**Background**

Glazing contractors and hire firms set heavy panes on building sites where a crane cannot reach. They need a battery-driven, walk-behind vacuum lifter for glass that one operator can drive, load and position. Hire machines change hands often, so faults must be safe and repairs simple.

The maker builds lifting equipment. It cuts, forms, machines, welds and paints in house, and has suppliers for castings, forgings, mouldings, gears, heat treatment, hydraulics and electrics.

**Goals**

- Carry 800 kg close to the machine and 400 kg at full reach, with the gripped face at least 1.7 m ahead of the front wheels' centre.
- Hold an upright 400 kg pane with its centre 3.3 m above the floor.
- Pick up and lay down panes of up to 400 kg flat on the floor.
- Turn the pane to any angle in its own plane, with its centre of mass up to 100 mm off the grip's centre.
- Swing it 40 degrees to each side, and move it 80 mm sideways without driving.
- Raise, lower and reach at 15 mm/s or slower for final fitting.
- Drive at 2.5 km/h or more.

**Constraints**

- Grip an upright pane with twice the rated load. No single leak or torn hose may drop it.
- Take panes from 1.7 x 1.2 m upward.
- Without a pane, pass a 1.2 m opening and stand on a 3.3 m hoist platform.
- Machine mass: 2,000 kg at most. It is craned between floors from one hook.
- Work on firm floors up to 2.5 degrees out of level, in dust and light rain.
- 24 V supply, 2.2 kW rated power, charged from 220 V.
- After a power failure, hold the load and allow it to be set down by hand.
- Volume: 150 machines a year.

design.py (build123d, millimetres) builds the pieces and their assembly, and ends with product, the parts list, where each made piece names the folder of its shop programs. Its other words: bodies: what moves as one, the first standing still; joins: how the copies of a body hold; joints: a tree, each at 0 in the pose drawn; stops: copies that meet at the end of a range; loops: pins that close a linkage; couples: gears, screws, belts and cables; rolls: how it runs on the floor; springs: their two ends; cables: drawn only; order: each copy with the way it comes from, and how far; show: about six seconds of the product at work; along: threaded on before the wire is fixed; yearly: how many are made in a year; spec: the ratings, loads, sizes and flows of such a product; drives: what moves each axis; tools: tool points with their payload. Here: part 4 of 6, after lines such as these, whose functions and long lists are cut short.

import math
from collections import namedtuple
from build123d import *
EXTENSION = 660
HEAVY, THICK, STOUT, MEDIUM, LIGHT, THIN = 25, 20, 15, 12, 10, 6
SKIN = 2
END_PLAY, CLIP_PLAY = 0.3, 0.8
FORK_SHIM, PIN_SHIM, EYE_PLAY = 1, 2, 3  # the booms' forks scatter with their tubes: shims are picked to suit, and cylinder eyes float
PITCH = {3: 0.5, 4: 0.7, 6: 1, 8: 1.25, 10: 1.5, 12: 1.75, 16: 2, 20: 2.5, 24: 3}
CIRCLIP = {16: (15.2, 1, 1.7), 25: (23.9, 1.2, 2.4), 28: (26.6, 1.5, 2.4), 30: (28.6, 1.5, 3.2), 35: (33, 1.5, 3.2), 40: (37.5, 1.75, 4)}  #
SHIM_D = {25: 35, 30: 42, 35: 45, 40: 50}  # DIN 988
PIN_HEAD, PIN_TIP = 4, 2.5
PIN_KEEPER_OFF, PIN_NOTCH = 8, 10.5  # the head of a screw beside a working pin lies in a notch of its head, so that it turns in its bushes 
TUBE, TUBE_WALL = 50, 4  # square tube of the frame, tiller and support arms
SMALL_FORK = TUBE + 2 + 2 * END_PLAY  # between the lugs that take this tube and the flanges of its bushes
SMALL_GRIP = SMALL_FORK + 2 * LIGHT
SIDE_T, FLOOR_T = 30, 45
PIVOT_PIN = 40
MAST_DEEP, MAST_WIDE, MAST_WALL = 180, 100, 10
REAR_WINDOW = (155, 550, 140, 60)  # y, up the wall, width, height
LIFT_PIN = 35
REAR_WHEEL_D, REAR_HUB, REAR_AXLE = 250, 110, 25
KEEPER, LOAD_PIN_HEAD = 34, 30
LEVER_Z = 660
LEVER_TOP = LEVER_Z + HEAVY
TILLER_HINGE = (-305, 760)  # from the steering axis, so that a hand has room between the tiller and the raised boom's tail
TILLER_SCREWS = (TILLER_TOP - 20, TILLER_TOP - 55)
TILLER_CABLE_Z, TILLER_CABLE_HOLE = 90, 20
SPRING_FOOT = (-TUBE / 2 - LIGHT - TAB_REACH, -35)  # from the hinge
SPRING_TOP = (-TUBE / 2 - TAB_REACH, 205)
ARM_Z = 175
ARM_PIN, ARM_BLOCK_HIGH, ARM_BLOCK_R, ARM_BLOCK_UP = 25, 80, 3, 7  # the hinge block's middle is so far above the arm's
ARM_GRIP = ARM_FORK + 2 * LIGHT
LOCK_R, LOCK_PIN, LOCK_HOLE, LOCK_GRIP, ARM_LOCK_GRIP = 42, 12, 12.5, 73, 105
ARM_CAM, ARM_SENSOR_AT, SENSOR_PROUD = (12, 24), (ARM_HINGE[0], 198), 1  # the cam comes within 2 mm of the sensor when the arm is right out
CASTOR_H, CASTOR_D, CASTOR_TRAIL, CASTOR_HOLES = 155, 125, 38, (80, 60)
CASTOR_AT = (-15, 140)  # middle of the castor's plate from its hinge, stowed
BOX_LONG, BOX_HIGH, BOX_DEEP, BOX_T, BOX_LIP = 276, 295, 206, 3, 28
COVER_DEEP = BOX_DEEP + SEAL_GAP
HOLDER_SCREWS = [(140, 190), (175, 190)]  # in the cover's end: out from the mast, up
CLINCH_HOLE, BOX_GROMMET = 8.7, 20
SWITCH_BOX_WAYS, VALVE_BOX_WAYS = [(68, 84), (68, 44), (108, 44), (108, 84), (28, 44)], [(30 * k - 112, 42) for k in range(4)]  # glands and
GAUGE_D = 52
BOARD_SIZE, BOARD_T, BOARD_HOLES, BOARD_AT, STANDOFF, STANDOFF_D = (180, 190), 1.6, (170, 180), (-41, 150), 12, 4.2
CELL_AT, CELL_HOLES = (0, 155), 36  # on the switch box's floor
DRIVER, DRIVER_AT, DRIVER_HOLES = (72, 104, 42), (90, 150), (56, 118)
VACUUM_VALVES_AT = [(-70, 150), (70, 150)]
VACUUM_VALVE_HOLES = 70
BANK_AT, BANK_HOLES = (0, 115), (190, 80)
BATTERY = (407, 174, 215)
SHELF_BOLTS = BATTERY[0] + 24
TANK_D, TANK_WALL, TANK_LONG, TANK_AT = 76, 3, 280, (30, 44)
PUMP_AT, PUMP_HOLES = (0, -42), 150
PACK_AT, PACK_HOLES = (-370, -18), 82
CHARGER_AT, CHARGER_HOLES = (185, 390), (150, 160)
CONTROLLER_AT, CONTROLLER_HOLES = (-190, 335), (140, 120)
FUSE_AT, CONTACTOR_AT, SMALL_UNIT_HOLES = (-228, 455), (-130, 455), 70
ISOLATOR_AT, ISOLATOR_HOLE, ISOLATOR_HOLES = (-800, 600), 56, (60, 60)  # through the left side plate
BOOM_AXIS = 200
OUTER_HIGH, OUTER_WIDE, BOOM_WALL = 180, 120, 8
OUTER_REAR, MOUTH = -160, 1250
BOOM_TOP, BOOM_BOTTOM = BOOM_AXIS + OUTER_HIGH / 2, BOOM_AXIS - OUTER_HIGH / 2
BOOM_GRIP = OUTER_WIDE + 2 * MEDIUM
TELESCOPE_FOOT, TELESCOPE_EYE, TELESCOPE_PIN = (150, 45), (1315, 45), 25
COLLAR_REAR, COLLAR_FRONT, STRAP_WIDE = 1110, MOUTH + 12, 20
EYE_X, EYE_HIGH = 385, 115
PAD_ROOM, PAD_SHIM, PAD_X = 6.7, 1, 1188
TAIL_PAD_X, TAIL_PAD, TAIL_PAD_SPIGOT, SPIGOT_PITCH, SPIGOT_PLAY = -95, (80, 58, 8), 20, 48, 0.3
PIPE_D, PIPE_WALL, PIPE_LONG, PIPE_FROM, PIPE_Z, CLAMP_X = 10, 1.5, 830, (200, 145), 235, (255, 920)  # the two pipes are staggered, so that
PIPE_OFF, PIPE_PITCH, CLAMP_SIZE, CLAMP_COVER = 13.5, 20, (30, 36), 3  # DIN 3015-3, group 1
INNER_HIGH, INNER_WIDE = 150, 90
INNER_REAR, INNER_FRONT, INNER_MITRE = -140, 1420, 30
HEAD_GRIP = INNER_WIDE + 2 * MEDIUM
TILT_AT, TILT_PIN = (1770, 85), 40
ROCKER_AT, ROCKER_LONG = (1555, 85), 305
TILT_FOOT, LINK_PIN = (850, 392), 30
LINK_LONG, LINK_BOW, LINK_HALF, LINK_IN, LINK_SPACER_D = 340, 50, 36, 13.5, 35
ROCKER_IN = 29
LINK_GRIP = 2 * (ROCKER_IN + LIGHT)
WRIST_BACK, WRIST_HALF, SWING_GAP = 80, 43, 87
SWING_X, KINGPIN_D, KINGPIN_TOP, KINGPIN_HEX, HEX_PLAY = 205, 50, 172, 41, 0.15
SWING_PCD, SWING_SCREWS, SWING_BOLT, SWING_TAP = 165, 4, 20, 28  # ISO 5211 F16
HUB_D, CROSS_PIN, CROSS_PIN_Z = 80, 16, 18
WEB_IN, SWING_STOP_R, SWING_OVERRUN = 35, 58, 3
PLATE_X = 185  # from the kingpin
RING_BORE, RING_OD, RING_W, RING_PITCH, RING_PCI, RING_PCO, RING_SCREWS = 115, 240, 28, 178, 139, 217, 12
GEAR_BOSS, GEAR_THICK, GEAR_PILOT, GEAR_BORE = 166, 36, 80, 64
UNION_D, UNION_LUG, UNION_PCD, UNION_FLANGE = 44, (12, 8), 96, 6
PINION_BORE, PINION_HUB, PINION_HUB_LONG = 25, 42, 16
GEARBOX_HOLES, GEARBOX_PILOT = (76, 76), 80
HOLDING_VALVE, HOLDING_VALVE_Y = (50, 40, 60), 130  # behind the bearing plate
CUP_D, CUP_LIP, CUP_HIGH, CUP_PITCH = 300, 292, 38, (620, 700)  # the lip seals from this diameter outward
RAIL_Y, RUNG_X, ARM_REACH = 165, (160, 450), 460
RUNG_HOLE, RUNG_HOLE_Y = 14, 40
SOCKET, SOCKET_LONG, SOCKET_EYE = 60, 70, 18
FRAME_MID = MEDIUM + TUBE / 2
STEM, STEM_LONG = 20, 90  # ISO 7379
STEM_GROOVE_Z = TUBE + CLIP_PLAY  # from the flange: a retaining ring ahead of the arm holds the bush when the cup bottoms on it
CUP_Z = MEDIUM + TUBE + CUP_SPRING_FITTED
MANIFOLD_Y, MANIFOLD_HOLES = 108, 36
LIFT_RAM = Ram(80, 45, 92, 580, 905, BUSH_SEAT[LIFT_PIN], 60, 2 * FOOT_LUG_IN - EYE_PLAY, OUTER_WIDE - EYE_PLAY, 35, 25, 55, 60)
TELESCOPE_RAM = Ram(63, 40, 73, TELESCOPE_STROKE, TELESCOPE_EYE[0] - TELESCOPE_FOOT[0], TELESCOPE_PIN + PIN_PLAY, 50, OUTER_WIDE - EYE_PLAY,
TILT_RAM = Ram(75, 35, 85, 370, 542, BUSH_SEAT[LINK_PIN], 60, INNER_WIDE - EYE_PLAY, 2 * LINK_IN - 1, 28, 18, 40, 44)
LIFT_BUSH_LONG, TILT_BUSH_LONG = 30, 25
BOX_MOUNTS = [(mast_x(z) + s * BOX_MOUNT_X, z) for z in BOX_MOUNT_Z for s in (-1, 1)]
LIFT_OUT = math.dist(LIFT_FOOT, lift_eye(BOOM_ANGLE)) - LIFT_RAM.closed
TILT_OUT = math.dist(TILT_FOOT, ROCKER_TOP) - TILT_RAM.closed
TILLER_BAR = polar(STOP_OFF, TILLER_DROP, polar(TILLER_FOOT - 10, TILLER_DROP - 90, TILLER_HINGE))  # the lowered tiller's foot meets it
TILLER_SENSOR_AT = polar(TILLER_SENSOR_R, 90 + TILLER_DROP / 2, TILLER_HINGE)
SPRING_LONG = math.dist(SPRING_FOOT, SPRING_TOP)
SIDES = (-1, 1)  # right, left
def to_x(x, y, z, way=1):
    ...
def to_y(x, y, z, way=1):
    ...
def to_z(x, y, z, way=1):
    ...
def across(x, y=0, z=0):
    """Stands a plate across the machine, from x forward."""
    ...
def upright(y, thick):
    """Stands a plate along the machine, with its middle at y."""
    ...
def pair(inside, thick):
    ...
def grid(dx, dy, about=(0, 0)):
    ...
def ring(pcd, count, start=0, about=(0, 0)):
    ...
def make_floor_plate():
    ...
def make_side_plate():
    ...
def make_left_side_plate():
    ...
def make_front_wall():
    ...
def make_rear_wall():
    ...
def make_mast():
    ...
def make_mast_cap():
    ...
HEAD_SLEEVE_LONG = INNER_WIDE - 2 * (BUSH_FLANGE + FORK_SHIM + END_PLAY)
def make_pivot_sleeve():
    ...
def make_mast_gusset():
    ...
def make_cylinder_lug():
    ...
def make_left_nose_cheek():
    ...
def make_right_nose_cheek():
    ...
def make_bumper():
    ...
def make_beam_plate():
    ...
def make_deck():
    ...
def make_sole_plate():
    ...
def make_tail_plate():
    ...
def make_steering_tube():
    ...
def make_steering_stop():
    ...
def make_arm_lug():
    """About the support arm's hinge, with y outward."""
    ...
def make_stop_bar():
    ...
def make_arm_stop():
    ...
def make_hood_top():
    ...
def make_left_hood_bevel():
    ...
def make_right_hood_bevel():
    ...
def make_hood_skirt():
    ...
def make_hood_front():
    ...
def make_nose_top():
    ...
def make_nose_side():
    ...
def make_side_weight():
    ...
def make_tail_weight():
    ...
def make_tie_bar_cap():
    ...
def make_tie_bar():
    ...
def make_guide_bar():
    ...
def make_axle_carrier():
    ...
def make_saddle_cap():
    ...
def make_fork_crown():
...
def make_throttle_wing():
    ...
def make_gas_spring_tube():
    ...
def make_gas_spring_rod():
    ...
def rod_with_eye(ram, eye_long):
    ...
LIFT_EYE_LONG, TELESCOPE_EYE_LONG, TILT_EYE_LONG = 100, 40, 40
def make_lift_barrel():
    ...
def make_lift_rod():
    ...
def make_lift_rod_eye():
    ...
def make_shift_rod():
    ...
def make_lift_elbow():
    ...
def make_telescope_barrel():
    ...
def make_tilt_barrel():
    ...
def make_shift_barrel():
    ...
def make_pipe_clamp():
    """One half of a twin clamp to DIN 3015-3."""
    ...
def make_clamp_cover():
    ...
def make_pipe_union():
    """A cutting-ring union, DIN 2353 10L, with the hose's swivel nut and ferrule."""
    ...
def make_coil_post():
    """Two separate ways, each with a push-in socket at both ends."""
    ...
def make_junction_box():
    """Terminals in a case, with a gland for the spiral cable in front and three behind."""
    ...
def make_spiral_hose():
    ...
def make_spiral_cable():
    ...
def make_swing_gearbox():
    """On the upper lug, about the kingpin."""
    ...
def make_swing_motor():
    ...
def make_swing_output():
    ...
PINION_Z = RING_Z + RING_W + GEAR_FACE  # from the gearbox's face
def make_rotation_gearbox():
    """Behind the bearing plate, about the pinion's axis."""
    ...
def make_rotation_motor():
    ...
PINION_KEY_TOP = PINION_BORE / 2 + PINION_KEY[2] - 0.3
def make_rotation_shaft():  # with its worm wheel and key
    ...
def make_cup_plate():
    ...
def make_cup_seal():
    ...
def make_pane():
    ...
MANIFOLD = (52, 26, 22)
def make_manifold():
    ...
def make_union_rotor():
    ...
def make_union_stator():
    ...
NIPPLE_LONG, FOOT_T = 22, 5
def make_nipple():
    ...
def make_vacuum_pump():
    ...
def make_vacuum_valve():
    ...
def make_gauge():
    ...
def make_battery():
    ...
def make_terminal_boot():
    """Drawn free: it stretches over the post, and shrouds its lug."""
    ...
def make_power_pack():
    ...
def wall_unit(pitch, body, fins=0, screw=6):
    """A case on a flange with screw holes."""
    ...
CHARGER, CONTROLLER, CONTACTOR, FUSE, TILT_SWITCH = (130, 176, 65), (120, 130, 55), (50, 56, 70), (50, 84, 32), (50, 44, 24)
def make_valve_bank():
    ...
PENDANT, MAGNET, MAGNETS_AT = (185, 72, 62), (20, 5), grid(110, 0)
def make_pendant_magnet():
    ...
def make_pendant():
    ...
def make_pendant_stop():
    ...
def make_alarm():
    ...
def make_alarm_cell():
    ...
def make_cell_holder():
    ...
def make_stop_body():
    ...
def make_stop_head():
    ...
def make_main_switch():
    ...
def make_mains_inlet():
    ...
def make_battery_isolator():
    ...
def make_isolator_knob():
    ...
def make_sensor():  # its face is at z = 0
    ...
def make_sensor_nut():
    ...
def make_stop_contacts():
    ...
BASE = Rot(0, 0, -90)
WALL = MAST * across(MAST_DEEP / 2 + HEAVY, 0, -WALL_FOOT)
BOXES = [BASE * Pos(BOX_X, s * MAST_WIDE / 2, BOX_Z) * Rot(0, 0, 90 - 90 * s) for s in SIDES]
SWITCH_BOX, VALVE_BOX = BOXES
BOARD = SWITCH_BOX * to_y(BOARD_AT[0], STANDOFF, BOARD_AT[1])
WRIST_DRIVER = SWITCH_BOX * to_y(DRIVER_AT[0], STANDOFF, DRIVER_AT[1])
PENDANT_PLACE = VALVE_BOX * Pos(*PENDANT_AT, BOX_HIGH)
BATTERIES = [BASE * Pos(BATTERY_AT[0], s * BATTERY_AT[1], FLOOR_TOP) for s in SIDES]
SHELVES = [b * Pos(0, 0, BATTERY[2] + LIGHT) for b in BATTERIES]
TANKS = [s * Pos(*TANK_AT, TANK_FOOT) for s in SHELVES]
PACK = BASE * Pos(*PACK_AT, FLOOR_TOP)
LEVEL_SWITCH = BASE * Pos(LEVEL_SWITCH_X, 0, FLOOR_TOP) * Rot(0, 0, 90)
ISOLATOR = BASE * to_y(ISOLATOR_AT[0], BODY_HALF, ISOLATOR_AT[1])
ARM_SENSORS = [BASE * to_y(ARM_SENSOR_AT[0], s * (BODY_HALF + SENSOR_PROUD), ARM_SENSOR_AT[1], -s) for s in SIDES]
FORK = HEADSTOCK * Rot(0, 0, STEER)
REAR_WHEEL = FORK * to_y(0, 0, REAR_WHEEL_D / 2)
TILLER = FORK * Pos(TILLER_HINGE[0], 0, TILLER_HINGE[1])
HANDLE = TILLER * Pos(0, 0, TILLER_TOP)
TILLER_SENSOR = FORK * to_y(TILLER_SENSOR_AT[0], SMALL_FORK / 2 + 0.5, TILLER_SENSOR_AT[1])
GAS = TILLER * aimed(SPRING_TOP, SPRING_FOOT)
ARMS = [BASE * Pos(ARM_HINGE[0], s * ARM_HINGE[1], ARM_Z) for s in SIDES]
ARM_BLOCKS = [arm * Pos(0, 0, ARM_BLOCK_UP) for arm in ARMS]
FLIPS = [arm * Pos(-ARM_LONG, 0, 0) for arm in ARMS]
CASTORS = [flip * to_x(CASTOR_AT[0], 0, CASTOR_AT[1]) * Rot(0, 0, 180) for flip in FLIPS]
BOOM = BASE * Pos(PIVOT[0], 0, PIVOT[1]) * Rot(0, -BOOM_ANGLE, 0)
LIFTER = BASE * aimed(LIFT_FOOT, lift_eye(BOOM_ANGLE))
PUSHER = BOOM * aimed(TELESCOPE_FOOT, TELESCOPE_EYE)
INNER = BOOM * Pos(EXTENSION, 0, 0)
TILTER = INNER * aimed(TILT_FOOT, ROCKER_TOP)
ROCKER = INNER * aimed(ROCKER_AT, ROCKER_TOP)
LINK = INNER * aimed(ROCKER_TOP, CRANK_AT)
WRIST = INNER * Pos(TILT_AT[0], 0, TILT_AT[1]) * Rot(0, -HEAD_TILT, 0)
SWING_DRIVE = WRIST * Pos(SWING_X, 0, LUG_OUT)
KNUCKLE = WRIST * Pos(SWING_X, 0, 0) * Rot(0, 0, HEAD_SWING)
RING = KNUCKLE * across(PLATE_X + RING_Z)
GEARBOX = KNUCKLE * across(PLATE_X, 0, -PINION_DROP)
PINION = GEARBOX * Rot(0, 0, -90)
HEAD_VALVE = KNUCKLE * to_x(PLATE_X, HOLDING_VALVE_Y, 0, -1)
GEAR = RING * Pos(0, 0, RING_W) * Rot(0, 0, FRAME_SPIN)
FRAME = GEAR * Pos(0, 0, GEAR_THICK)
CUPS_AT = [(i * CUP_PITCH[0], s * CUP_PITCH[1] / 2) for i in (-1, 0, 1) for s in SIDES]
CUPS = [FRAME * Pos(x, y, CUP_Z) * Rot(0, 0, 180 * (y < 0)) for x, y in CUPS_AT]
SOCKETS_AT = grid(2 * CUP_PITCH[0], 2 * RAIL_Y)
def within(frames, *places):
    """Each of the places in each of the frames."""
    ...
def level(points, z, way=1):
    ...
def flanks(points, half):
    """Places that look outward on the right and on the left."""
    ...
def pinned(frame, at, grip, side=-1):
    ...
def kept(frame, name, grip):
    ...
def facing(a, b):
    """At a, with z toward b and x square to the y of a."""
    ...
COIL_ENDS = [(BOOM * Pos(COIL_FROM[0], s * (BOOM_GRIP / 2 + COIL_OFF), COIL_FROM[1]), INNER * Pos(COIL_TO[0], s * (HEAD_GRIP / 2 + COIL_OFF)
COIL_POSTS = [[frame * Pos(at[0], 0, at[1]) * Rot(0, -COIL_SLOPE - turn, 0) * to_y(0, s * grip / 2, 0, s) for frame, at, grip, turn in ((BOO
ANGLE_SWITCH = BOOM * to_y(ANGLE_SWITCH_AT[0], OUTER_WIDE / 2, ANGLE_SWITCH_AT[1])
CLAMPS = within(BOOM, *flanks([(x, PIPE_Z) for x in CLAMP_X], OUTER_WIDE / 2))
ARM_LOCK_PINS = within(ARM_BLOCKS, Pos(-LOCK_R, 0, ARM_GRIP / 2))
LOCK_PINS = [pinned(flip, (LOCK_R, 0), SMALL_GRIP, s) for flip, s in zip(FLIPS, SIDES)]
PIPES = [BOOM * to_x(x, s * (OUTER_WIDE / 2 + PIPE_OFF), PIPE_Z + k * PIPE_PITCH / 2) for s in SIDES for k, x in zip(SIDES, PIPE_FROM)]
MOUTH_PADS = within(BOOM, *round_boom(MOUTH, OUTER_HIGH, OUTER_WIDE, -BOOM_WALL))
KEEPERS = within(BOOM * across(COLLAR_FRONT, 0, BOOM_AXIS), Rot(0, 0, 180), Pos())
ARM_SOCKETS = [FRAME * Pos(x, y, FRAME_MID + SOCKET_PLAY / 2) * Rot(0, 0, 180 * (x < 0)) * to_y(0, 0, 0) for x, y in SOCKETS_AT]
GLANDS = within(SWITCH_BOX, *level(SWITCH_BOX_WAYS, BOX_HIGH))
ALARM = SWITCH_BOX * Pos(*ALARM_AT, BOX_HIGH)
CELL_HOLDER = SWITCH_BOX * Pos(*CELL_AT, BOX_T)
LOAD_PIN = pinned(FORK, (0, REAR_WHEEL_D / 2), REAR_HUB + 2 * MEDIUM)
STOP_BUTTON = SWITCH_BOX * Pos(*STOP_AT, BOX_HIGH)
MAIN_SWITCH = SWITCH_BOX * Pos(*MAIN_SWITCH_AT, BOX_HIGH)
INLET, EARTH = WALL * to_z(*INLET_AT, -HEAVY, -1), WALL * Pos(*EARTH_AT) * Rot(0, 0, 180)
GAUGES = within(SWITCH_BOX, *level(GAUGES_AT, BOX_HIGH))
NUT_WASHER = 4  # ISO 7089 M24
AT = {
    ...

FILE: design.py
    "Rear wheel bearings": [REAR_WHEEL],
    "Load pin": [LOAD_PIN],
    "Keeper screw": [LOAD_PIN * Pos(0, KEEPER, PIN_HEAD)],
    "Dust cap": [FORK],
    "Steering lever": [FORK * Pos(0, 0, LEVER_Z)],
    "Tiller lug": within(FORK, *pair(SMALL_FORK / 2, LIGHT)),
    "Tiller stop": [FORK * across(TILLER_HINGE[0] - TUBE / 2 - LIGHT, 0, LEVER_TOP)],
    "Tiller bar": [FORK * to_y(TILLER_BAR[0], 0, TILLER_BAR[1])],
    "Tiller sensor": [TILLER_SENSOR],
    "Tiller sensor nut": [pinned(FORK, TILLER_SENSOR_AT, SMALL_GRIP, 1)],
    "Stem washer": [FORK * Pos(0, 0, LEVER_TOP)],
    "Stem nut": [FORK * Pos(0, 0, LEVER_TOP + NUT_WASHER)],
    "Spring tab": [TILLER * Pos(x, 0, z) * upright(LIGHT, LIGHT) for x, z in (SPRING_FOOT, SPRING_TOP)],
    "Spring screw": [TILLER * to_y(x, LIGHT / 2, z, -1) for x, z in (SPRING_FOOT, SPRING_TOP)],
    "Gas spring tube": [GAS],
    "Gas spring rod": [GAS * Pos(SPRING_LONG, 0, 0)],
    "Tiller arm": [TILLER],
    "Tiller head": [HANDLE],
    "Belly button": [HANDLE],
    "Tiller display": [HANDLE],
    "Throttle wing": within(HANDLE, *flanks([(0, 100)], POD_HALF)),
    "Tiller screw": [TILLER * to_x(TUBE / 2, 0, z) for z in TILLER_SCREWS],
    "Tiller grommet": [TILLER * to_x(TUBE / 2, 0, TILLER_CABLE_Z)],
    # support arms
    "Support arm": within(ARMS, to_x(0, 0, 0, -1)),
    "Castor cheek": within(FLIPS, *pair(SMALL_FORK / 2, LIGHT)),
    "Castor pad": within(FLIPS, across(CASTOR_AT[0], 0, CASTOR_AT[1])),
    "Castor plate": CASTORS,
    "Castor fork": CASTORS,
    "Castor wheel": within(CASTORS, to_y(CASTOR_AXLE[0], 0, CASTOR_AXLE[1])),
    "Castor screw, thread lock": within(CASTORS, *level(grid(*CASTOR_HOLES), -CASTOR_PLATE, -1)),
    "Hinge block": ARM_BLOCKS,

    "Arm cam": within(ARMS, Pos((TUBE + ARM_CAM[0]) / 2, 0, ARM_SENSOR_AT[1] - ARM_Z)),
    "Arm sensor": ARM_SENSORS,
    "Arm sensor nut": within(ARM_SENSORS, Pos(0, 0, SENSOR_PROUD + SIDE_T)),
    "Arm bush": within(ARM_BLOCKS, *[to_z(0, 0, s * ARM_BLOCK_HIGH / 2, s) for s in SIDES]),
    "Arm pin": within(ARM_BLOCKS, Pos(0, 0, ARM_GRIP / 2)),
    "Arm lock pin": ARM_LOCK_PINS,
    "Arm lock pin ring": ARM_LOCK_PINS,
    "Hinge bush": within([TILLER, *FLIPS], *flanks([(0, 0)], TUBE / 2)),
    "Hinge pin": [pinned(TILLER, (0, 0), SMALL_GRIP), *[pinned(flip, (0, 0), SMALL_GRIP, s) for flip, s in zip(FLIPS, SIDES)]],
    "Lock pin": LOCK_PINS,
    "Lock pin ring": LOCK_PINS,
    # boxes
    "Switch box": [SWITCH_BOX],
    "Valve box": [VALVE_BOX],
    "Box screw": within(BASE, *flanks(BOX_MOUNTS, MAST_WIDE / 2 + BOX_T)),
    "Cover nut": within(BOXES, *[to_y(x, BOX_DEEP - BOX_T, z, -1) for x, z in COVER_HOLES]),
    "Box grommet": within(VALVE_BOX, *level(VALVE_BOX_WAYS, BOX_HIGH)),
    "Cable gland": GLANDS,
    "Gland nut": within(GLANDS, to_z(0, 0, -BOX_T, -1)),
    "Cable entry plate": [SWITCH_BOX],
    "Box cover": BOXES,
    "Cover seal": BOXES,
    "Cover screw": within(BOXES, *[to_y(x, COVER_DEEP + SKIN, z) for x, z in COVER_HOLES]),
    "Holder nut": within(BOXES, *[to_x(-BOX_LONG / 2, y, z) for y, z in HOLDER_SCREWS]),
    "Holder screw": within(BOXES, *[to_x(-BOX_LONG / 2 - SKIN, y, z, -1) for y, z in HOLDER_SCREWS]),
    "Wrist driver": [WRIST_DRIVER],
    "Driver screw": within(WRIST_DRIVER, *level(grid(*DRIVER_HOLES), FOOT_T)),
    "Alarm": [ALARM],
    "Alarm nut": [ALARM * to_z(0, 0, -BOX_T, -1)],
    "Cell holder": [CELL_HOLDER],
    "Cell holder screw": within(CELL_HOLDER, *level(grid(0, CELL_HOLES), -BOX_T, -1)),
    "Alarm cell": [CELL_HOLDER],
    "Standoff": within(BOARD, *level(BOARD_SCREWS, -STANDOFF)) + within(WRIST_DRIVER, *level(grid(*DRIVER_HOLES), -STANDOFF)),
    "Relay board": [BOARD],
    "Board screw": within(BOARD, *level(BOARD_SCREWS, BOARD_T)),
    "Vacuum valve": within(SWITCH_BOX, *level(VACUUM_VALVES_AT, BOX_T)),
    "Vacuum valve screw": within(SWITCH_BOX, *level([p for at in VACUUM_VALVES_AT for p in grid(VACUUM_VALVE_HOLES, 0, at)], 0, -1)),
    "Vacuum gauge": GAUGES,
    "Gauge nut": within(GAUGES, to_z(0, 0, -BOX_T, -1)),
    "Stop button body": [STOP_BUTTON],
    "Stop button head": [STOP_BUTTON],
    "Stop button nut": [STOP_BUTTON * to_z(0, 0, -BOX_T, -1)],
    "Stop button contacts": [STOP_BUTTON],
    "Main switch": [MAIN_SWITCH],
    "Main switch nut": [MAIN_SWITCH],
    "Valve bank": [VALVE_BOX * Pos(*BANK_AT, BOX_T)],
    "Valve bank screw": within(VALVE_BOX, *level(grid(*BANK_HOLES, BANK_AT), 0, -1)),
    "Pendant": [PENDANT_PLACE],
    "Pendant stop button": [PENDANT_PLACE * to_x(PENDANT[0] / 2, 0, 26)],
    "Pendant magnet": within(PENDANT_PLACE, *level(MAGNETS_AT, 0)),
    # under the hood
    "Window grommet": within(WALL, *level(grid(2 * REAR_WINDOW[0], 0, (0, REAR_WINDOW[1])), 0)),
    "Power pack": [PACK],
    "Power pack bolt": within(PACK, *level(grid(PACK_HOLES, 0), -FLOOR_T, -1)),
    "Level switch": [LEVEL_SWITCH],
    "Level switch screw": within(LEVEL_SWITCH, *level(grid(SMALL_UNIT_HOLES, 0), FOOT_T)),
    "Battery isolator": [ISOLATOR],
    "Isolator knob": [ISOLATOR],
    "Isolator screw": within(ISOLATOR, *level(grid(*ISOLATOR_HOLES), FOOT_T)),
    "Charger": [WALL * Pos(*CHARGER_AT)],
    "Traction controller": [WALL * Pos(*CONTROLLER_AT)],
    "Main contactor": [WALL * Pos(*CONTACTOR_AT)],
    "Main fuse": [WALL * Pos(*FUSE_AT)],
    "Wall screw": within(WALL, *level(WALL_UNIT_HOLES, FOOT_T)),
    "Mains inlet": [INLET],
    "Earth lug": [EARTH],
    "Earth screw": [EARTH * Pos(0, 0, LUG_T)],
    "Battery": BATTERIES,
    "Terminal boot": within(BATTERIES, *level(TERMINALS_AT, BATTERY[2])),
    "Battery shelf": within(SHELVES, Pos(0, 0, -LIGHT)),
    "Shelf bolt": within(SHELVES, *level(grid(SHELF_BOLTS, 0), 0)),
    "Reservoir tube": within(TANKS, to_x(0, 0, 0)),
    "Reservoir end": within(TANKS, across(-TANK_LONG / 2 - LIGHT), across(TANK_LONG / 2)),
    "Hose nipple": within(TANKS, *[to_x(s * (TANK_LONG / 2 + LIGHT), 0, 0, s) for s in SIDES]),
    "Vacuum pump": within(SHELVES, Pos(*PUMP_AT)),
    "Pump screw": within(SHELVES, *level(grid(PUMP_HOLES, 0, PUMP_AT), FOOT_T)),
    # lift and outer boom
    "Lift barrel": [LIFTER],
    "Lift elbow": [LIFTER],
    "Lift rod": [LIFTER * Pos(LIFT_OUT, 0, 0)],
    "Lift rod eye": [LIFTER * Pos(LIFT_OUT, 0, 0)],
    "Lift bush": within(LIFTER, *flanks([(0, 0)], LIFT_RAM.foot_w / 2 - LIFT_BUSH_LONG), *flanks([(LIFT_RAM.closed + LIFT_OUT, 0)], LIFT_RAM.eye_w / 2 - LIFT_BUSH_LONG)),
    "Lift pin": [kept(BASE, "lift foot", BOOM_GRIP), kept(BOOM, "lift eye", BOOM_GRIP)],
    "Outer boom": [BOOM],
    "Boom cap": [BOOM * across(OUTER_REAR - THIN, 0, BOOM_AXIS)],
    "Pivot cheek": within(BOOM, *pair(OUTER_WIDE / 2, MEDIUM)),
    "Lift lug": within(BOOM, *pair(OUTER_WIDE / 2, MEDIUM)),
    "Collar side": within(BOOM, *pair(OUTER_WIDE / 2, MEDIUM)),
    "Collar top": [BOOM * Pos(0, 0, BOOM_TOP)],
    "Collar strap": within(BOOM, *level(grid(2 * (MOUTH - PAD_X) - STRAP_WIDE, 0, (PAD_X, 0)), BOOM_BOTTOM - THICK)),
    "Pad plate": [BOOM * Pos(PAD_X, 0, BOOM_BOTTOM - MEDIUM)],
    "Lifting eye": [BOOM * across(EYE_X - THICK / 2, 0, BOOM_TOP)],
    "Pivot pin": [kept(BOOM, "pivot", BOOM_GRIP)],
    "Boom doubler": [BOOM * Pos(0, 0, BOOM_TOP)],
    "Mouth pad": MOUTH_PADS,
    "Mouth shim": within(MOUTH_PADS, Pos(0, 0, -PAD_SHIM)),
    "Pad keeper": KEEPERS,
    "Pad keeper screw": within(KEEPERS, *level(KEEPER_SCREWS, MEDIUM)),
    "Boom pipe": PIPES,
    "Pipe union": within(PIPES, to_z(0, 0, 0, -1), Pos(0, 0, PIPE_LONG)),
    "Pipe clamp": within(CLAMPS, Pos()) + within(CLAMPS, to_z(0, 0, 2 * PIPE_OFF, -1)),
    "Clamp cover": within(CLAMPS, Pos(0, 0, 2 * PIPE_OFF)),
    "Clamp bolt": within(CLAMPS, Pos(0, 0, 2 * PIPE_OFF + CLAMP_COVER)),
    "Cable clip": within(BOOM, *CLIPS),
    "Clip screw": [BOOM * clip * Pos(0, 0, CLIP_FOOT) for clip in CLIPS],
    "Telescope barrel": [PUSHER],
    "Telescope rod": [PUSHER * Pos(EXTENSION, 0, 0)],
    "Telescope foot pin": [pinned(BOOM, TELESCOPE_FOOT, BOOM_GRIP)],
    "Boom angle switch": [ANGLE_SWITCH],
    "Angle switch screw": within(ANGLE_SWITCH, *level(grid(SMALL_UNIT_HOLES, 0), FOOT_T)),
    "Coil post": COIL_POSTS[0],
    "Junction box": COIL_POSTS[1],
    "Spiral hose": within(facing(*COIL_ENDS[0]), Pos(), Rot(0, 0, 180)),
    "Spiral cable": [facing(*COIL_ENDS[1])],
    # inner boom and tilt
    "Inner boom": [INNER],
    "Inner cap": [INNER * Pos(INNER_FRONT, 0, BOOM_AXIS) * Rot(0, -INNER_MITRE, 0) * across(0)],
    "Inner tail cap": [INNER * across(INNER_REAR - THIN, 0, BOOM_AXIS)],
    "Head plate": within(INNER, *pair(INNER_WIDE / 2, MEDIUM)),
    "Tail shim": within(INNER, *round_boom(TAIL_PAD_X, INNER_HIGH, INNER_WIDE)),
    "Tail pad": within(INNER, *round_boom(TAIL_PAD_X, INNER_HIGH, INNER_WIDE, PAD_SHIM)),
    "Telescope rod pin": [pinned(INNER, TELESCOPE_EYE, HEAD_GRIP)],
    "Head pin": [kept(INNER, name, HEAD_GRIP) for name in ("tilt foot", "rocker")],
    "Tilt pin": [kept(INNER, "tilt", HEAD_GRIP)],
    "Tilt barrel": [TILTER],
    "Tilt rod": [TILTER * Pos(TILT_OUT, 0, 0)],
    "Tilt bush": within(TILTER, *flanks([(0, 0)], TILT_RAM.foot_w / 2 - TILT_BUSH_LONG), to_y(TILT_RAM.closed + TILT_OUT, -TILT_BUSH_LONG / 2, 0)),
    "Rocker plate": within(ROCKER, *pair(ROCKER_IN, LIGHT)),
    "Rocker sleeve": [ROCKER * to_y(0, 0, 0)],
    "Rocker bush": within(ROCKER, *flanks([(0, 0)], HEAD_SLEEVE_LONG / 2)),
    "Tilt link": within(LINK, *pair(LINK_IN, STOUT)),
    "Link spacer": [LINK * to_y(LINK_LONG / 2, 0, LINK_BOW)],
    "Link bush": within(LINK, *flanks([(0, 0), (LINK_LONG, 0)], LINK_IN)),
    "Link pin": [kept(ROCKER, "rocker top", LINK_GRIP), kept(WRIST, "crank", LINK_GRIP)],
    # wrist and knuckle
    "Wrist cheek": within(WRIST, *pair(ROCKER_IN, LIGHT)),
    "Wrist sleeve": [WRIST * to_y(0, 0, 0)],
    "Wrist back": [WRIST * across(WRIST_BACK)],
    "Lower swing lug": [WRIST * Pos(0, 0, -LUG_OUT)],
    "Upper swing lug": [WRIST * Pos(0, 0, SWING_GAP)],
    "Swing stop": [WRIST * upright(0, THICK)],
    "Wrist bush": within(WRIST, *flanks([(0, 0)], HEAD_SLEEVE_LONG / 2)),
    "Kingpin bush": within(WRIST, *[to_z(SWING_X, 0, s * SWING_GAP, -s) for s in SIDES]),
    "Swing gearbox": [SWING_DRIVE],
    "Swing motor": [SWING_DRIVE],
    "Swing output": [KNUCKLE * Pos(0, 0, LUG_OUT)],
    "Swing drive screw": within(SWING_DRIVE, *level(SWING_HOLES, -HEAVY, -1)),
    "Kingpin": [KNUCKLE],
    "Cross pin": [KNUCKLE * hole * Pos(0, 0, -HUB_D / 2) for hole in CROSS_HOLES],
    "Knuckle hub": [KNUCKLE],
    "Knuckle web": within(KNUCKLE, Pos(0, 0, -WEB_IN - STOUT), Pos(0, 0, WEB_IN)),
    "Bearing plate": [KNUCKLE * across(PLATE_X)],
    "Slewing outer ring": [RING],
    "Slewing inner ring": [GEAR * Pos(0, 0, -RING_W)],
    "Outer ring screw": within(RING, *level(ring(RING_PCO, RING_SCREWS, 15), RING_W - RING_SINK)),
    "Rotation gearbox": [GEARBOX],
    "Rotation motor": [GEARBOX],
    "Rotation shaft": [PINION],
    "Gearbox screw": within(GEARBOX, *level(grid(*GEARBOX_HOLES), THICK)),
    "Pinion": [PINION * Pos(0, 0, PINION_Z)],
    "Pinion set screw": [PINION * to_x(PINION_KEY_TOP + 8, 0, PINION_Z - PINION_HUB_LONG / 2)],
    "Gear guard": [KNUCKLE * across(PLATE_X)],
    "Guard lid": [KNUCKLE * across(PLATE_X + GUARD_TO)],
    "Guard plug": within(KNUCKLE * across(PLATE_X), *grease_holes()),
    "Grease nipple": [RING * RING_NIPPLE],
    "Holding valve": [HEAD_VALVE],
    "Holding valve screw": within(HEAD_VALVE, *level(grid(SMALL_UNIT_HOLES, 0), FOOT_T)),
    "Union stator": [RING * Pos(0, 0, RING_W + GEAR_THICK)],
    "Guard screw, thread lock": within(KNUCKLE * across(PLATE_X), *round_plate(GUARD_GAP + SKIN)),
    # cup frame
    "Frame gear": [GEAR],
    "Centre plate": [FRAME],
    "Frame screw": within(FRAME, *level(ring(RING_PCI, RING_SCREWS), MEDIUM)),
    "Union rotor": [FRAME],
    "Union screw": within(FRAME, *level(ring(UNION_PCD, 4, 45), MEDIUM + UNION_FLANGE)),
    "Rail": [FRAME * to_x(0, s * RAIL_Y, FRAME_MID) for s in SIDES],
    "Rung": [FRAME * to_y(s * x, 0, FRAME_MID) for x in RUNG_X for s in SIDES],
    "Hose grommet": [FRAME * to_x(i * x + s * TUBE / 2, j * RUNG_HOLE_Y, FRAME_MID, s) for x in RUNG_X for i in SIDES for j in SIDES for s in SIDES],
    "Middle arm": [FRAME * to_y(0, 0, FRAME_MID, s) for s in SIDES],
    "Arm socket": ARM_SOCKETS,
    "Weld nut": within(ARM_SOCKETS, to_x(SOCKET / 2, 0, 0)),
    "Socket clamp screw": within(ARM_SOCKETS, to_x(TUBE / 2 + 30, 0, 0)),
    "End arm": [FRAME * to_y(s * CUP_PITCH[0], 0, FRAME_MID) for s in SIDES],
    "Socket bolt": within(FRAME, *level(SOCKETS_AT, MEDIUM + TUBE_WALL)),
    "Socket nut": within(FRAME, *level(SOCKETS_AT, MEDIUM - TUBE_WALL, -1)),
    "Tube plug": [FRAME * to_y(x, math.copysign(ARM_REACH, y), FRAME_MID, math.copysign(1, y)) for x, y in CUPS_AT],
    "Manifold": within(FRAME, *level(grid(0, 2 * MANIFOLD_Y), MEDIUM)),
    "Manifold screw": within(FRAME, *level(grid(MANIFOLD_HOLES, 2 * MANIFOLD_Y), MEDIUM + MANIFOLD[2])),
    "Stem bush": within(FRAME, *level(CUPS_AT, MEDIUM)),
    "Circlip 28": within(FRAME, *level(CUPS_AT, MEDIUM + STEM_GROOVE_Z)),
    "Cup spring": within(FRAME, *level(CUPS_AT, MEDIUM + TUBE)),
    "Cup stem": within(CUPS, to_z(0, 0, 0, -1)),
    "Cup plate": CUPS,
    "Cup seal": CUPS,
    "Pane": [FRAME * Pos(0, 0, CUP_Z + CUP_HIGH)],
}
CLIPPED = {  # pin, grip, shim
    16: [("Hinge pin", SMALL_GRIP, 0)],
    25: [("Load pin", REAR_HUB + 2 * MEDIUM, 0), ("Telescope foot pin", BOOM_GRIP, PIN_SHIM), ("Telescope rod pin", HEAD_GRIP, PIN_SHIM), ("Arm pin", ARM_GRIP, 0)],
    30: [("Head pin", HEAD_GRIP, PIN_SHIM), ("Link pin", LINK_GRIP, 0)],
    35: [("Lift pin", BOOM_GRIP, PIN_SHIM)],
    40: [("Pivot pin", BOOM_GRIP, PIN_SHIM), ("Tilt pin", HEAD_GRIP, PIN_SHIM)],
}
AT |= {f"Circlip {size}": [place * Pos(0, 0, -grip - extra - CLIP_PLAY - CIRCLIP[size][1]) for name, grip, extra in pins for place in AT[name]] for size, pins in CLIPPED.items()}
AT |= {f"Pin shim {size}": [place * Pos(0, 0, -grip - extra) for name, grip, extra in CLIPPED[size] if extra for place in AT[name]] for size in SHIM_D}
AT |= {
    "Fork shim 40": within(BOOM, *flanks([(0, 0)], OUTER_WIDE / 2 - FORK_SHIM)) + within(INNER, *flanks([TILT_AT], INNER_WIDE / 2 - FORK_SHIM)),
    "Fork shim 30": within(INNER, *flanks([ROCKER_AT], INNER_WIDE / 2 - FORK_SHIM)),
    "Pin keeper screw": [place * Pos(0, size / 2 + PIN_KEEPER_OFF) for name, size in (("Lift pin", LIFT_PIN), ("Pivot pin", PIVOT_PIN), ("Head pin", LINK_PIN), ("Tilt pin", TILT_PIN), ("Link pin", LINK_PIN))
                         for place in AT[name]],
}


def copies(piece, name):
    return [piece.moved(place) for place in AT[name]]


if __name__ == "__main__":
    assembly = Compound(children=[
        *copies(make_floor_plate(), "Floor plate"),  # Floor plate
        *copies(make_battery_stop(), "Battery stop"),  # Battery stop
        *copies(make_side_plate(), "Side plate"),  # Side plate
        *copies(make_left_side_plate(), "Left side plate"),  # Left side plate
        *copies(make_front_wall(), "Front wall"),  # Front wall
        *copies(make_rear_wall(), "Rear wall"),  # Rear wall
        *copies(make_mast(), "Mast"),  # Mast
        *copies(make_mast_cap(), "Mast cap"),  # Mast cap
        *copies(make_pivot_sleeve(), "Pivot sleeve"),  # Pivot sleeve
        *copies(make_mast_gusset(), "Mast gusset"),  # Mast gusset
        *copies(make_cylinder_lug(), "Cylinder lug"),  # Cylinder lug
        *copies(make_right_nose_cheek(), "Right nose cheek"),  # Right nose cheek
        *copies(make_left_nose_cheek(), "Left nose cheek"),  # Left nose cheek
        *copies(make_bumper(), "Bumper"),  # Bumper
        *copies(make_beam_plate(), "Beam plate"),  # Beam plate
        *copies(make_deck(), "Deck"),  # Deck
        *copies(make_sole_plate(), "Sole plate"),  # Sole plate
        *copies(make_tail_plate(), "Tail plate"),  # Tail plate
        *copies(make_steering_tube(), "Steering tube"),  # Steering tube
        *copies(make_steering_stop(), "Steering stop"),  # Steering stop
        *copies(make_arm_lug(), "Arm lug"),  # Arm lug
        *copies(make_arm_stop(), "Arm stop"),  # Arm stop
        *copies(make_stop_bar(), "Stop bar"),  # Stop bar
        *copies(flanged_bush(40, 26, 53), "Pivot bush"),  # Pivot bush
        *copies(plain_bush(40, THICK), "Guide bush"),  # Guide bush
        *copies(make_hood_top(), "Hood top"),  # Hood top
        *copies(make_right_hood_bevel(), "Right hood bevel"),  # Right hood bevel
        *copies(make_left_hood_bevel(), "Left hood bevel"),  # Left hood bevel
        *copies(make_hood_skirt(), "Hood skirt"),  # Hood skirt
        *copies(make_hood_front(), "Hood front"),  # Hood front
        *copies(make_cover_pad(), "Hood pad"),  # Hood pad
        *copies(button_screw(12), "Hood screw"),  # Hood screw
        *copies(make_nose_top(), "Nose top"),  # Nose top
        *copies(make_nose_side(), "Nose side"),  # Nose side
        *copies(make_cover_pad(), "Nose pad"),  # Nose pad
        *copies(button_screw(12), "Nose screw, thread lock"),  # Nose screw, thread lock
        *copies(make_side_weight(), "Side weight"),  # Side weight
        *copies(make_tie_bar(), "Tie bar"),  # Tie bar
        *copies(make_tie_bar_cap(), "Tie bar cap"),  # Tie bar cap
        *copies(hex_bolt(16, 40), "Tie bar bolt, thread lock"),  # Tie bar bolt, thread lock
        *copies(make_tail_weight(), "Tail weight"),  # Tail weight
        *copies(hex_bolt(16, 300), "Tail bolt"),  # Tail bolt
        *copies(make_transaxle(), "Transaxle"),  # Transaxle
        *copies(make_half_shaft(), "Half shaft"),  # Half shaft
        *copies(make_rim(), "Rim"),  # Rim
        *copies(make_tyre(), "Tyre"),  # Tyre
        *copies(hex_bolt(12, 25), "Wheel bolt"),  # Wheel bolt
        *copies(make_axle_carrier(), "Axle carrier"),  # Axle carrier
        *copies(make_saddle_cap(), "Saddle cap"),  # Saddle cap
        *copies(hex_bolt(10, 35), "Saddle bolt"),  # Saddle bolt
        *copies(make_guide_bar(), "Guide bar"),  # Guide bar
        *copies(washer(17, LARGE_WASHER, LARGE_WASHER_T), "Guide bar washer"),  # Guide bar washer
        *copies(hex_bolt(16, 30), "Guide bar bolt"),  # Guide bar bolt
        *copies(make_shift_barrel(), "Shift barrel"),  # Shift barrel
        *copies(make_shift_rod(), "Shift rod"),  # Shift rod
        *copies(hex_bolt(16, 40), "Shift barrel bolt"),  # Shift barrel bolt
        *copies(hex_bolt(12, 40), "Shift rod bolt"),  # Shift rod bolt
        *copies(make_taper_outer_ring(), "Taper bearing cup"),  # Taper bearing cup
        *copies(make_taper_inner_ring(), "Taper bearing cone"),  # Taper bearing cone
        *copies(make_fork_crown(), "Fork crown"),  # Fork crown
        *copies(make_fork_leg(), "Fork leg"),  # Fork leg
        *copies(make_steering_stem(), "Steering stem"),  # Steering stem
        *copies(make_rear_wheel(), "Rear wheel"),  # Rear wheel
        *copies(make_rear_tread(), "Rear tread"),  # Rear tread
        *copies(make_rear_bearings(), "Rear wheel bearings"),  # Rear wheel bearings
        *copies(make_load_pin(), "Load pin"),  # Load pin
        *copies(socket_screw(6, 12), "Keeper screw"),  # Keeper screw
        *copies(make_dust_cap(), "Dust cap"),  # Dust cap
        *copies(make_steering_lever(), "Steering lever"),  # Steering lever
        *copies(make_tiller_lug(), "Tiller lug"),  # Tiller lug
        *copies(make_tiller_stop(), "Tiller stop"),  # Tiller stop
        *copies(make_stop_bar(), "Tiller bar"),  # Tiller bar
        *copies(make_sensor(), "Tiller sensor"),  # Tiller sensor
        *copies(make_sensor_nut(), "Tiller sensor nut"),  # Tiller sensor nut
        *copies(washer(25, 44, NUT_WASHER), "Stem washer"),  # Stem washer
        *copies(lock_nut(24), "Stem nut"),  # Stem nut
        *copies(make_spring_tab(), "Spring tab"),  # Spring tab
        *copies(shoulder_screw(8, 12, 6, 11, 2.6, 13, 5.5, 4), "Spring screw"),  # Spring screw
        *copies(make_gas_spring_tube(), "Gas spring tube"),  # Gas spring tube
        *copies(make_gas_spring_rod(), "Gas spring rod"),  # Gas spring rod
        *copies(make_tiller_arm(), "Tiller arm"),  # Tiller arm
        *copies(make_tiller_head(), "Tiller head"),  # Tiller head
        *copies(make_belly_button(), "Belly button"),  # Belly button
        *copies(make_tiller_display(), "Tiller display"),  # Tiller display
        *copies(make_throttle_wing(), "Throttle wing"),  # Throttle wing
        *copies(socket_screw(8, 20), "Tiller screw"),  # Tiller screw
        *copies(grommet(TILLER_CABLE_HOLE, 13), "Tiller grommet"),  # Tiller grommet
        *copies(make_support_arm(), "Support arm"),  # Support arm
        *copies(make_hinge_block(), "Hinge block"),  # Hinge block
        *copies(make_arm_cam(), "Arm cam"),  # Arm cam
        *copies(make_sensor(), "Arm sensor"),  # Arm sensor
        *copies(make_sensor_nut(), "Arm sensor nut"),  # Arm sensor nut
        *copies(flanged_bush(ARM_PIN, 21.5, 35), "Arm bush"),  # Arm bush
        *copies(make_arm_pin(), "Arm pin"),  # Arm pin
        *copies(lock_pin(ARM_LOCK_GRIP), "Arm lock pin"),  # Arm lock pin
        *copies(make_lock_pin_ring(), "Arm lock pin ring"),  # Arm lock pin ring
        *copies(make_castor_cheek(), "Castor cheek"),  # Castor cheek
        *copies(make_castor_pad(), "Castor pad"),  # Castor pad
        *copies(make_castor_plate(), "Castor plate"),  # Castor plate
        *copies(make_castor_fork(), "Castor fork"),  # Castor fork
        *copies(make_castor_wheel(), "Castor wheel"),  # Castor wheel
        *copies(hex_bolt(8, 12), "Castor screw, thread lock"),  # Castor screw, thread lock
        *copies(flanged_bush(16, 12, 24), "Hinge bush"),  # Hinge bush
        *copies(make_hinge_pin(), "Hinge pin"),  # Hinge pin
        *copies(lock_pin(LOCK_GRIP), "Lock pin"),  # Lock pin
        *copies(make_lock_pin_ring(), "Lock pin ring"),  # Lock pin ring
        *copies(make_switch_box(), "Switch box"),  # Switch box
        *copies(make_valve_box(), "Valve box"),  # Valve box
        *copies(socket_screw(8, 12), "Box screw"),  # Box screw
        *copies(make_cover_nut(), "Cover nut"),  # Cover nut
        *copies(grommet(BOX_GROMMET, 12.5, BOX_T), "Box grommet"),  # Box grommet
        *copies(make_cable_gland(), "Cable gland"),  # Cable gland
        *copies(make_gland_nut(), "Gland nut"),  # Gland nut
        *copies(make_entry_plate(), "Cable entry plate"),  # Cable entry plate
        *copies(make_box_cover(), "Box cover"),  # Box cover
        *copies(button_screw(12), "Cover screw"),  # Cover screw
        *copies(make_cover_seal(), "Cover seal"),  # Cover seal
        *copies(make_cover_nut(), "Holder nut"),  # Holder nut
        *copies(button_screw(8), "Holder screw"),  # Holder screw
        *copies(wall_unit(DRIVER_HOLES, DRIVER, 5, 3), "Wrist driver"),  # Wrist driver
        *copies(socket_screw(3, 12), "Driver screw"),  # Driver screw
        *copies(make_alarm(), "Alarm"),  # Alarm
        *copies(washer(22, 29, 6), "Alarm nut"),  # Alarm nut
        *copies(make_cell_holder(), "Cell holder"),  # Cell holder
        *copies(socket_screw(4, 10), "Cell holder screw"),  # Cell holder screw
        *copies(make_alarm_cell(), "Alarm cell"),  # Alarm cell
        *copies(washer(3, 4.2, STANDOFF), "Standoff"),  # Standoff
        *copies(make_relay_board(), "Relay board"),  # Relay board
        *copies(socket_screw(3, 6), "Board screw"),  # Board screw
        *copies(make_vacuum_valve(), "Vacuum valve"),  # Vacuum valve
        *copies(socket_screw(6, 12), "Vacuum valve screw"),  # Vacuum valve screw
        *copies(make_gauge(), "Vacuum gauge"),  # Vacuum gauge

        *copies(washer(GAUGE_D, GAUGE_D + 9, 8), "Gauge nut"),  # Gauge nut
        *copies(make_stop_body(), "Stop button body"),  # Stop button body
        *copies(make_stop_head(), "Stop button head"),  # Stop button head
        *copies(washer(22, 29, 6), "Stop button nut"),  # Stop button nut
        *copies(make_stop_contacts(), "Stop button contacts"),  # Stop button contacts
        *copies(make_main_switch(), "Main switch"),  # Main switch
        *copies(washer(22, 29, 6), "Main switch nut"),  # Main switch nut
        *copies(make_valve_bank(), "Valve bank"),  # Valve bank
        *copies(socket_screw(8, 16), "Valve bank screw"),  # Valve bank screw
        *copies(make_pendant(), "Pendant"),  # Pendant
        *copies(make_pendant_stop(), "Pendant stop button"),  # Pendant stop button
        *copies(make_pendant_magnet(), "Pendant magnet"),  # Pendant magnet
        *copies(make_window_grommet(), "Window grommet"),  # Window grommet
        *copies(make_power_pack(), "Power pack"),  # Power pack
        *copies(hex_bolt(10, 60), "Power pack bolt"),  # Power pack bolt
        *copies(wall_unit((SMALL_UNIT_HOLES, 0), TILT_SWITCH), "Level switch"),  # Level switch
        *copies(socket_screw(6, 16), "Level switch screw"),  # Level switch screw
        *copies(make_battery_isolator(), "Battery isolator"),  # Battery isolator
        *copies(make_isolator_knob(), "Isolator knob"),  # Isolator knob
        *copies(socket_screw(6, 16), "Isolator screw"),  # Isolator screw
        *copies(wall_unit(CHARGER_HOLES, CHARGER, 10), "Charger"),  # Charger
        *copies(wall_unit(CONTROLLER_HOLES, CONTROLLER), "Traction controller"),  # Traction controller
        *copies(wall_unit((SMALL_UNIT_HOLES, 0), CONTACTOR), "Main contactor"),  # Main contactor
        *copies(wall_unit((SMALL_UNIT_HOLES, 0), FUSE), "Main fuse"),  # Main fuse
        *copies(socket_screw(6, 16), "Wall screw"),  # Wall screw
        *copies(make_mains_inlet(), "Mains inlet"),  # Mains inlet
        *copies(make_earth_lug(), "Earth lug"),  # Earth lug
        *copies(socket_screw(6, 10), "Earth screw"),  # Earth screw
        *copies(make_battery(), "Battery"),  # Battery
        *copies(make_terminal_boot(), "Terminal boot"),  # Terminal boot
        *copies(make_battery_shelf(), "Battery shelf"),  # Battery shelf
        *copies(hex_bolt(10, 240), "Shelf bolt"),  # Shelf bolt
        *copies(make_reservoir_tube(), "Reservoir tube"),  # Reservoir tube
        *copies(make_reservoir_end(), "Reservoir end"),  # Reservoir end
        *copies(make_nipple(), "Hose nipple"),  # Hose nipple
        *copies(make_vacuum_pump(), "Vacuum pump"),  # Vacuum pump
        *copies(socket_screw(6, 12), "Pump screw"),  # Pump screw
        *copies(make_lift_barrel(), "Lift barrel"),  # Lift barrel
        *copies(make_lift_elbow(), "Lift elbow"),  # Lift elbow
        *copies(make_lift_rod(), "Lift rod"),  # Lift rod
        *copies(make_lift_rod_eye(), "Lift rod eye"),  # Lift rod eye
        *copies(plain_bush(LIFT_PIN, LIFT_BUSH_LONG), "Lift bush"),  # Lift bush
        *copies(make_lift_pin(), "Lift pin"),  # Lift pin
        *copies(make_outer_boom(), "Outer boom"),  # Outer boom
        *copies(make_boom_cap(), "Boom cap"),  # Boom cap
        *copies(make_pivot_cheek(), "Pivot cheek"),  # Pivot cheek
        *copies(make_lift_lug(), "Lift lug"),  # Lift lug
        *copies(make_collar_side(), "Collar side"),  # Collar side
        *copies(make_collar_top(), "Collar top"),  # Collar top
        *copies(make_collar_strap(), "Collar strap"),  # Collar strap
        *copies(make_pad_plate(), "Pad plate"),  # Pad plate
        *copies(make_lifting_eye(), "Lifting eye"),  # Lifting eye
        *copies(make_pivot_pin(), "Pivot pin"),  # Pivot pin
        *copies(make_mouth_pad(), "Mouth pad"),  # Mouth pad
        *copies(make_mouth_shim(), "Mouth shim"),  # Mouth shim
        *copies(make_pad_keeper(), "Pad keeper"),  # Pad keeper
        *copies(socket_screw(6, 25), "Pad keeper screw"),  # Pad keeper screw
        *copies(make_boom_doubler(), "Boom doubler"),  # Boom doubler
        *copies(make_boom_pipe(), "Boom pipe"),  # Boom pipe
        *copies(make_pipe_clamp(), "Pipe clamp"),  # Pipe clamp
        *copies(make_clamp_cover(), "Clamp cover"),  # Clamp cover
        *copies(make_pipe_union(), "Pipe union"),  # Pipe union
        *copies(hex_bolt(6, 40), "Clamp bolt"),  # Clamp bolt
        *copies(make_cable_clip(), "Cable clip"),  # Cable clip
        *copies(socket_screw(6, 10), "Clip screw"),  # Clip screw
        *copies(make_telescope_barrel(), "Telescope barrel"),  # Telescope barrel
        *copies(rod_with_eye(TELESCOPE_RAM, TELESCOPE_EYE_LONG), "Telescope rod"),  # Telescope rod
        *copies(make_telescope_foot_pin(), "Telescope foot pin"),  # Telescope foot pin
        *copies(make_coil_post(), "Coil post"),  # Coil post
        *copies(make_junction_box(), "Junction box"),  # Junction box
        *copies(wall_unit((SMALL_UNIT_HOLES, 0), TILT_SWITCH), "Boom angle switch"),  # Boom angle switch
        *copies(socket_screw(6, 12), "Angle switch screw"),  # Angle switch screw
        *copies(make_spiral_hose(), "Spiral hose"),  # Spiral hose
        *copies(make_spiral_cable(), "Spiral cable"),  # Spiral cable
        *copies(make_inner_boom(), "Inner boom"),  # Inner boom
        *copies(make_inner_cap(), "Inner cap"),  # Inner cap
        *copies(make_inner_tail_cap(), "Inner tail cap"),  # Inner tail cap
        *copies(make_head_plate(), "Head plate"),  # Head plate
        *copies(make_tail_pad(), "Tail pad"),  # Tail pad
        *copies(make_tail_shim(), "Tail shim"),  # Tail shim
        *copies(make_telescope_rod_pin(), "Telescope rod pin"),  # Telescope rod pin
        *copies(make_head_pin(), "Head pin"),  # Head pin
        *copies(make_tilt_pin(), "Tilt pin"),  # Tilt pin
        *copies(make_tilt_barrel(), "Tilt barrel"),  # Tilt barrel
        *copies(rod_with_eye(TILT_RAM, TILT_EYE_LONG), "Tilt rod"),  # Tilt rod
        *copies(plain_bush(LINK_PIN, TILT_BUSH_LONG), "Tilt bush"),  # Tilt bush
        *copies(make_rocker_plate(), "Rocker plate"),  # Rocker plate
        *copies(make_rocker_sleeve(), "Rocker sleeve"),  # Rocker sleeve
        *copies(flanged_bush(30, 26, 42), "Rocker bush"),  # Rocker bush
        *copies(make_tilt_link(), "Tilt link"),  # Tilt link
        *copies(make_link_spacer(), "Link spacer"),  # Link spacer
        *copies(plain_bush(30, STOUT), "Link bush"),  # Link bush
        *copies(make_link_pin(), "Link pin"),  # Link pin
        *copies(make_wrist_cheek(), "Wrist cheek"),  # Wrist cheek
        *copies(make_wrist_sleeve(), "Wrist sleeve"),  # Wrist sleeve
        *copies(make_wrist_back(), "Wrist back"),  # Wrist back
        *copies(make_lower_swing_lug(), "Lower swing lug"),  # Lower swing lug
        *copies(make_upper_swing_lug(), "Upper swing lug"),  # Upper swing lug
        *copies(make_swing_stop(), "Swing stop"),  # Swing stop
        *copies(flanged_bush(40, 26, 53), "Wrist bush"),  # Wrist bush
        *copies(flanged_bush(50, 25, 65), "Kingpin bush"),  # Kingpin bush
        *copies(make_swing_gearbox(), "Swing gearbox"),  # Swing gearbox
        *copies(make_swing_motor(), "Swing motor"),  # Swing motor
        *copies(make_swing_output(), "Swing output"),  # Swing output
        *copies(hex_bolt(SWING_BOLT, 50), "Swing drive screw"),  # Swing drive screw
        *copies(make_kingpin(), "Kingpin"),  # Kingpin
        *copies(make_cross_pin(), "Cross pin"),  # Cross pin
        *copies(make_knuckle_hub(), "Knuckle hub"),  # Knuckle hub
        *copies(make_knuckle_web(), "Knuckle web"),  # Knuckle web
        *copies(make_bearing_plate(), "Bearing plate"),  # Bearing plate
        *copies(make_slewing_outer_ring(), "Slewing outer ring"),  # Slewing outer ring
        *copies(make_slewing_inner_ring(), "Slewing inner ring"),  # Slewing inner ring
        *copies(socket_screw(8, 35), "Outer ring screw"),  # Outer ring screw
        *copies(make_rotation_gearbox(), "Rotation gearbox"),  # Rotation gearbox
        *copies(make_rotation_motor(), "Rotation motor"),  # Rotation motor
        *copies(make_rotation_shaft(), "Rotation shaft"),  # Rotation shaft
        *copies(socket_screw(8, 35), "Gearbox screw"),  # Gearbox screw
        *copies(make_pinion(), "Pinion"),  # Pinion
        *copies(make_set_screw(), "Pinion set screw"),  # Pinion set screw
        *copies(make_gear_guard(), "Gear guard"),  # Gear guard
        *copies(make_guard_lid(), "Guard lid"),  # Guard lid
        *copies(make_guard_plug(), "Guard plug"),  # Guard plug
        *copies(make_grease_nipple(), "Grease nipple"),  # Grease nipple
        *copies(wall_unit((SMALL_UNIT_HOLES, 0), HOLDING_VALVE), "Holding valve"),  # Holding valve
        *copies(socket_screw(6, 16), "Holding valve screw"),  # Holding valve screw
        *copies(make_union_stator(), "Union stator"),  # Union stator
        *copies(button_screw(12), "Guard screw, thread lock"),  # Guard screw, thread lock
        *copies(make_frame_gear(), "Frame gear"),  # Frame gear
        *copies(make_centre_plate(), "Centre plate"),  # Centre plate
        *copies(socket_screw(8, 60), "Frame screw"),  # Frame screw
        *copies(make_union_rotor(), "Union rotor"),  # Union rotor
        *copies(socket_screw(6, 16), "Union screw"),  # Union screw
        *copies(make_rail(), "Rail"),  # Rail
        *copies(make_rung(), "Rung"),  # Rung
        *copies(grommet(RUNG_HOLE, 8), "Hose grommet"),  # Hose grommet
        *copies(make_middle_arm(), "Middle arm"),  # Middle arm
        *copies(make_arm_socket(), "Arm socket"),  # Arm socket
        *copies(make_end_arm(), "End arm"),  # End arm
        *copies(socket_screw(10, 25), "Socket bolt"),  # Socket bolt
        *copies(lock_nut(10), "Socket nut"),  # Socket nut
        *copies(make_weld_nut(), "Weld nut"),  # Weld nut
        *copies(hex_bolt(8, 30), "Socket clamp screw"),  # Socket clamp screw
        *copies(make_tube_plug(), "Tube plug"),  # Tube plug
        *copies(make_manifold(), "Manifold"),  # Manifold
        *copies(socket_screw(4, 30), "Manifold screw"),  # Manifold screw
        *copies(make_stem_bush(), "Stem bush"),  # Stem bush
        *copies(make_cup_spring(), "Cup spring"),  # Cup spring
        *copies(shoulder_screw(STEM, STEM_LONG, 16, 22, 4.8, 30, 14, 10), "Cup stem"),  # Cup stem
        *copies(make_cup_plate(), "Cup plate"),  # Cup plate
        *copies(make_cup_seal(), "Cup seal"),  # Cup seal
        *copies(make_pane(), "Pane"),  # Pane
        *copies(circlip(16), "Circlip 16"),  # Circlip 16
        *copies(circlip(25), "Circlip 25"),  # Circlip 25
        *copies(circlip(28), "Circlip 28"),  # Circlip 28
        *copies(circlip(30), "Circlip 30"),  # Circlip 30
        *copies(circlip(35), "Circlip 35"),  # Circlip 35
        *copies(circlip(40), "Circlip 40"),  # Circlip 40
        *copies(shim(25, PIN_SHIM), "Pin shim 25"),  # Pin shim 25
        *copies(shim(30, PIN_SHIM), "Pin shim 30"),  # Pin shim 30
        *copies(shim(35, PIN_SHIM), "Pin shim 35"),  # Pin shim 35
        *copies(shim(40, PIN_SHIM), "Pin shim 40"),  # Pin shim 40
        *copies(shim(30, FORK_SHIM), "Fork shim 30"),  # Fork shim 30
        *copies(shim(40, FORK_SHIM), "Fork shim 40"),  # Fork shim 40
        *copies(round_screw(6, 8, 10, 4, 4, 0.6), "Pin keeper screw"),  # Pin keeper screw
    ])


# The product

def every(*names):
    """Copies by name: all of a piece, or the one that is numbered."""
    return [copy for name in names for copy in ([f"{name}-{k + 1}" for k in range(len(AT[name]))] if name in AT else [name])]


def some(name, *numbers):
    return [f"{name}-{k}" for k in numbers]


def share(side, *names):
    """The right (0) or left (1) half of each piece's copies."""
    return [copy for name in names for copy in every(name)[side * len(AT[name]) // 2:(side + 1) * len(AT[name]) // 2]]


def place_of(copy):
    name, _, number = copy.rpartition("-")
    return AT[name][int(number) - 1]


def point(frame, x=0, y=0, z=0):
    return [round(v, 3) for v in (frame * Pos(x, y, z)).position]


def way(frame, x, y, z):
    return [round(v, 6) for v in (frame * Pos(x, y, z)).position - frame.position]


def made(material, finish, *names):
    return {name: {"folder": name.lower().replace(" ", "_"), "material": material, "finish": finish} for name in names}


def standard(size, *names):
    return {name: {"bought": size} for name in names}


def unit(sold_as, parts):
    """parts: name: (material, finish, grams, threads...)."""
    return {name: {"bought": sold_as, "material": material, "finish": finish, "grams": grams} | ({"threads": list(threads)} if threads else {}) for name, (material, finish, grams, *threads) in parts.items()}


def thread(d, start, end, male=False, pitch=0):
    return {"male": male, "d": d, "pitch": pitch or PITCH[d], "from": list(start), "to": list(end)}


def taps(d, points, top, bottom):
    return [thread(d, (*p, top), (*p, bottom)) for p in points]


def joined(kind, a, b):
    """Joins each of b to its share of a."""
    a, b = (every(n) if isinstance(n, str) else n for n in (a, b))
    return [[a[k * len(a) // len(b)], copy, kind] for k, copy in enumerate(b)]


def welded(a, *others):
    """Welds each copy of a to every copy of the others."""
    return [[first, second, "weld"] for first in every(a) for second in every(*others)]


def hinge(name, on, moves, frame, axis, limits=None, pose=0, **more):
    return {"name": name, "type": "hinge", "on": on, "moves": moves, "at": point(frame), "axis": way(frame, *axis)} | ({"range": [v - pose for v in limits]} if limits else {}) | more


def slide(*where, **more):
    return hinge(*where, **more) | {"type": "slide"}


def drive(joint, fixed, moving, rated, peak, speed):
    return {"joint": joint, "by": [fixed, moving], "rated": rated, "peak": peak, "speed": speed, "brake": True}


X, Y, Z, BACK, RIGHT, BELOW = (1, 0, 0), (0, 1, 0), (0, 0, 1), (-1, 0, 0), (0, -1, 0), (0, 0, -1)
FAR = 2500
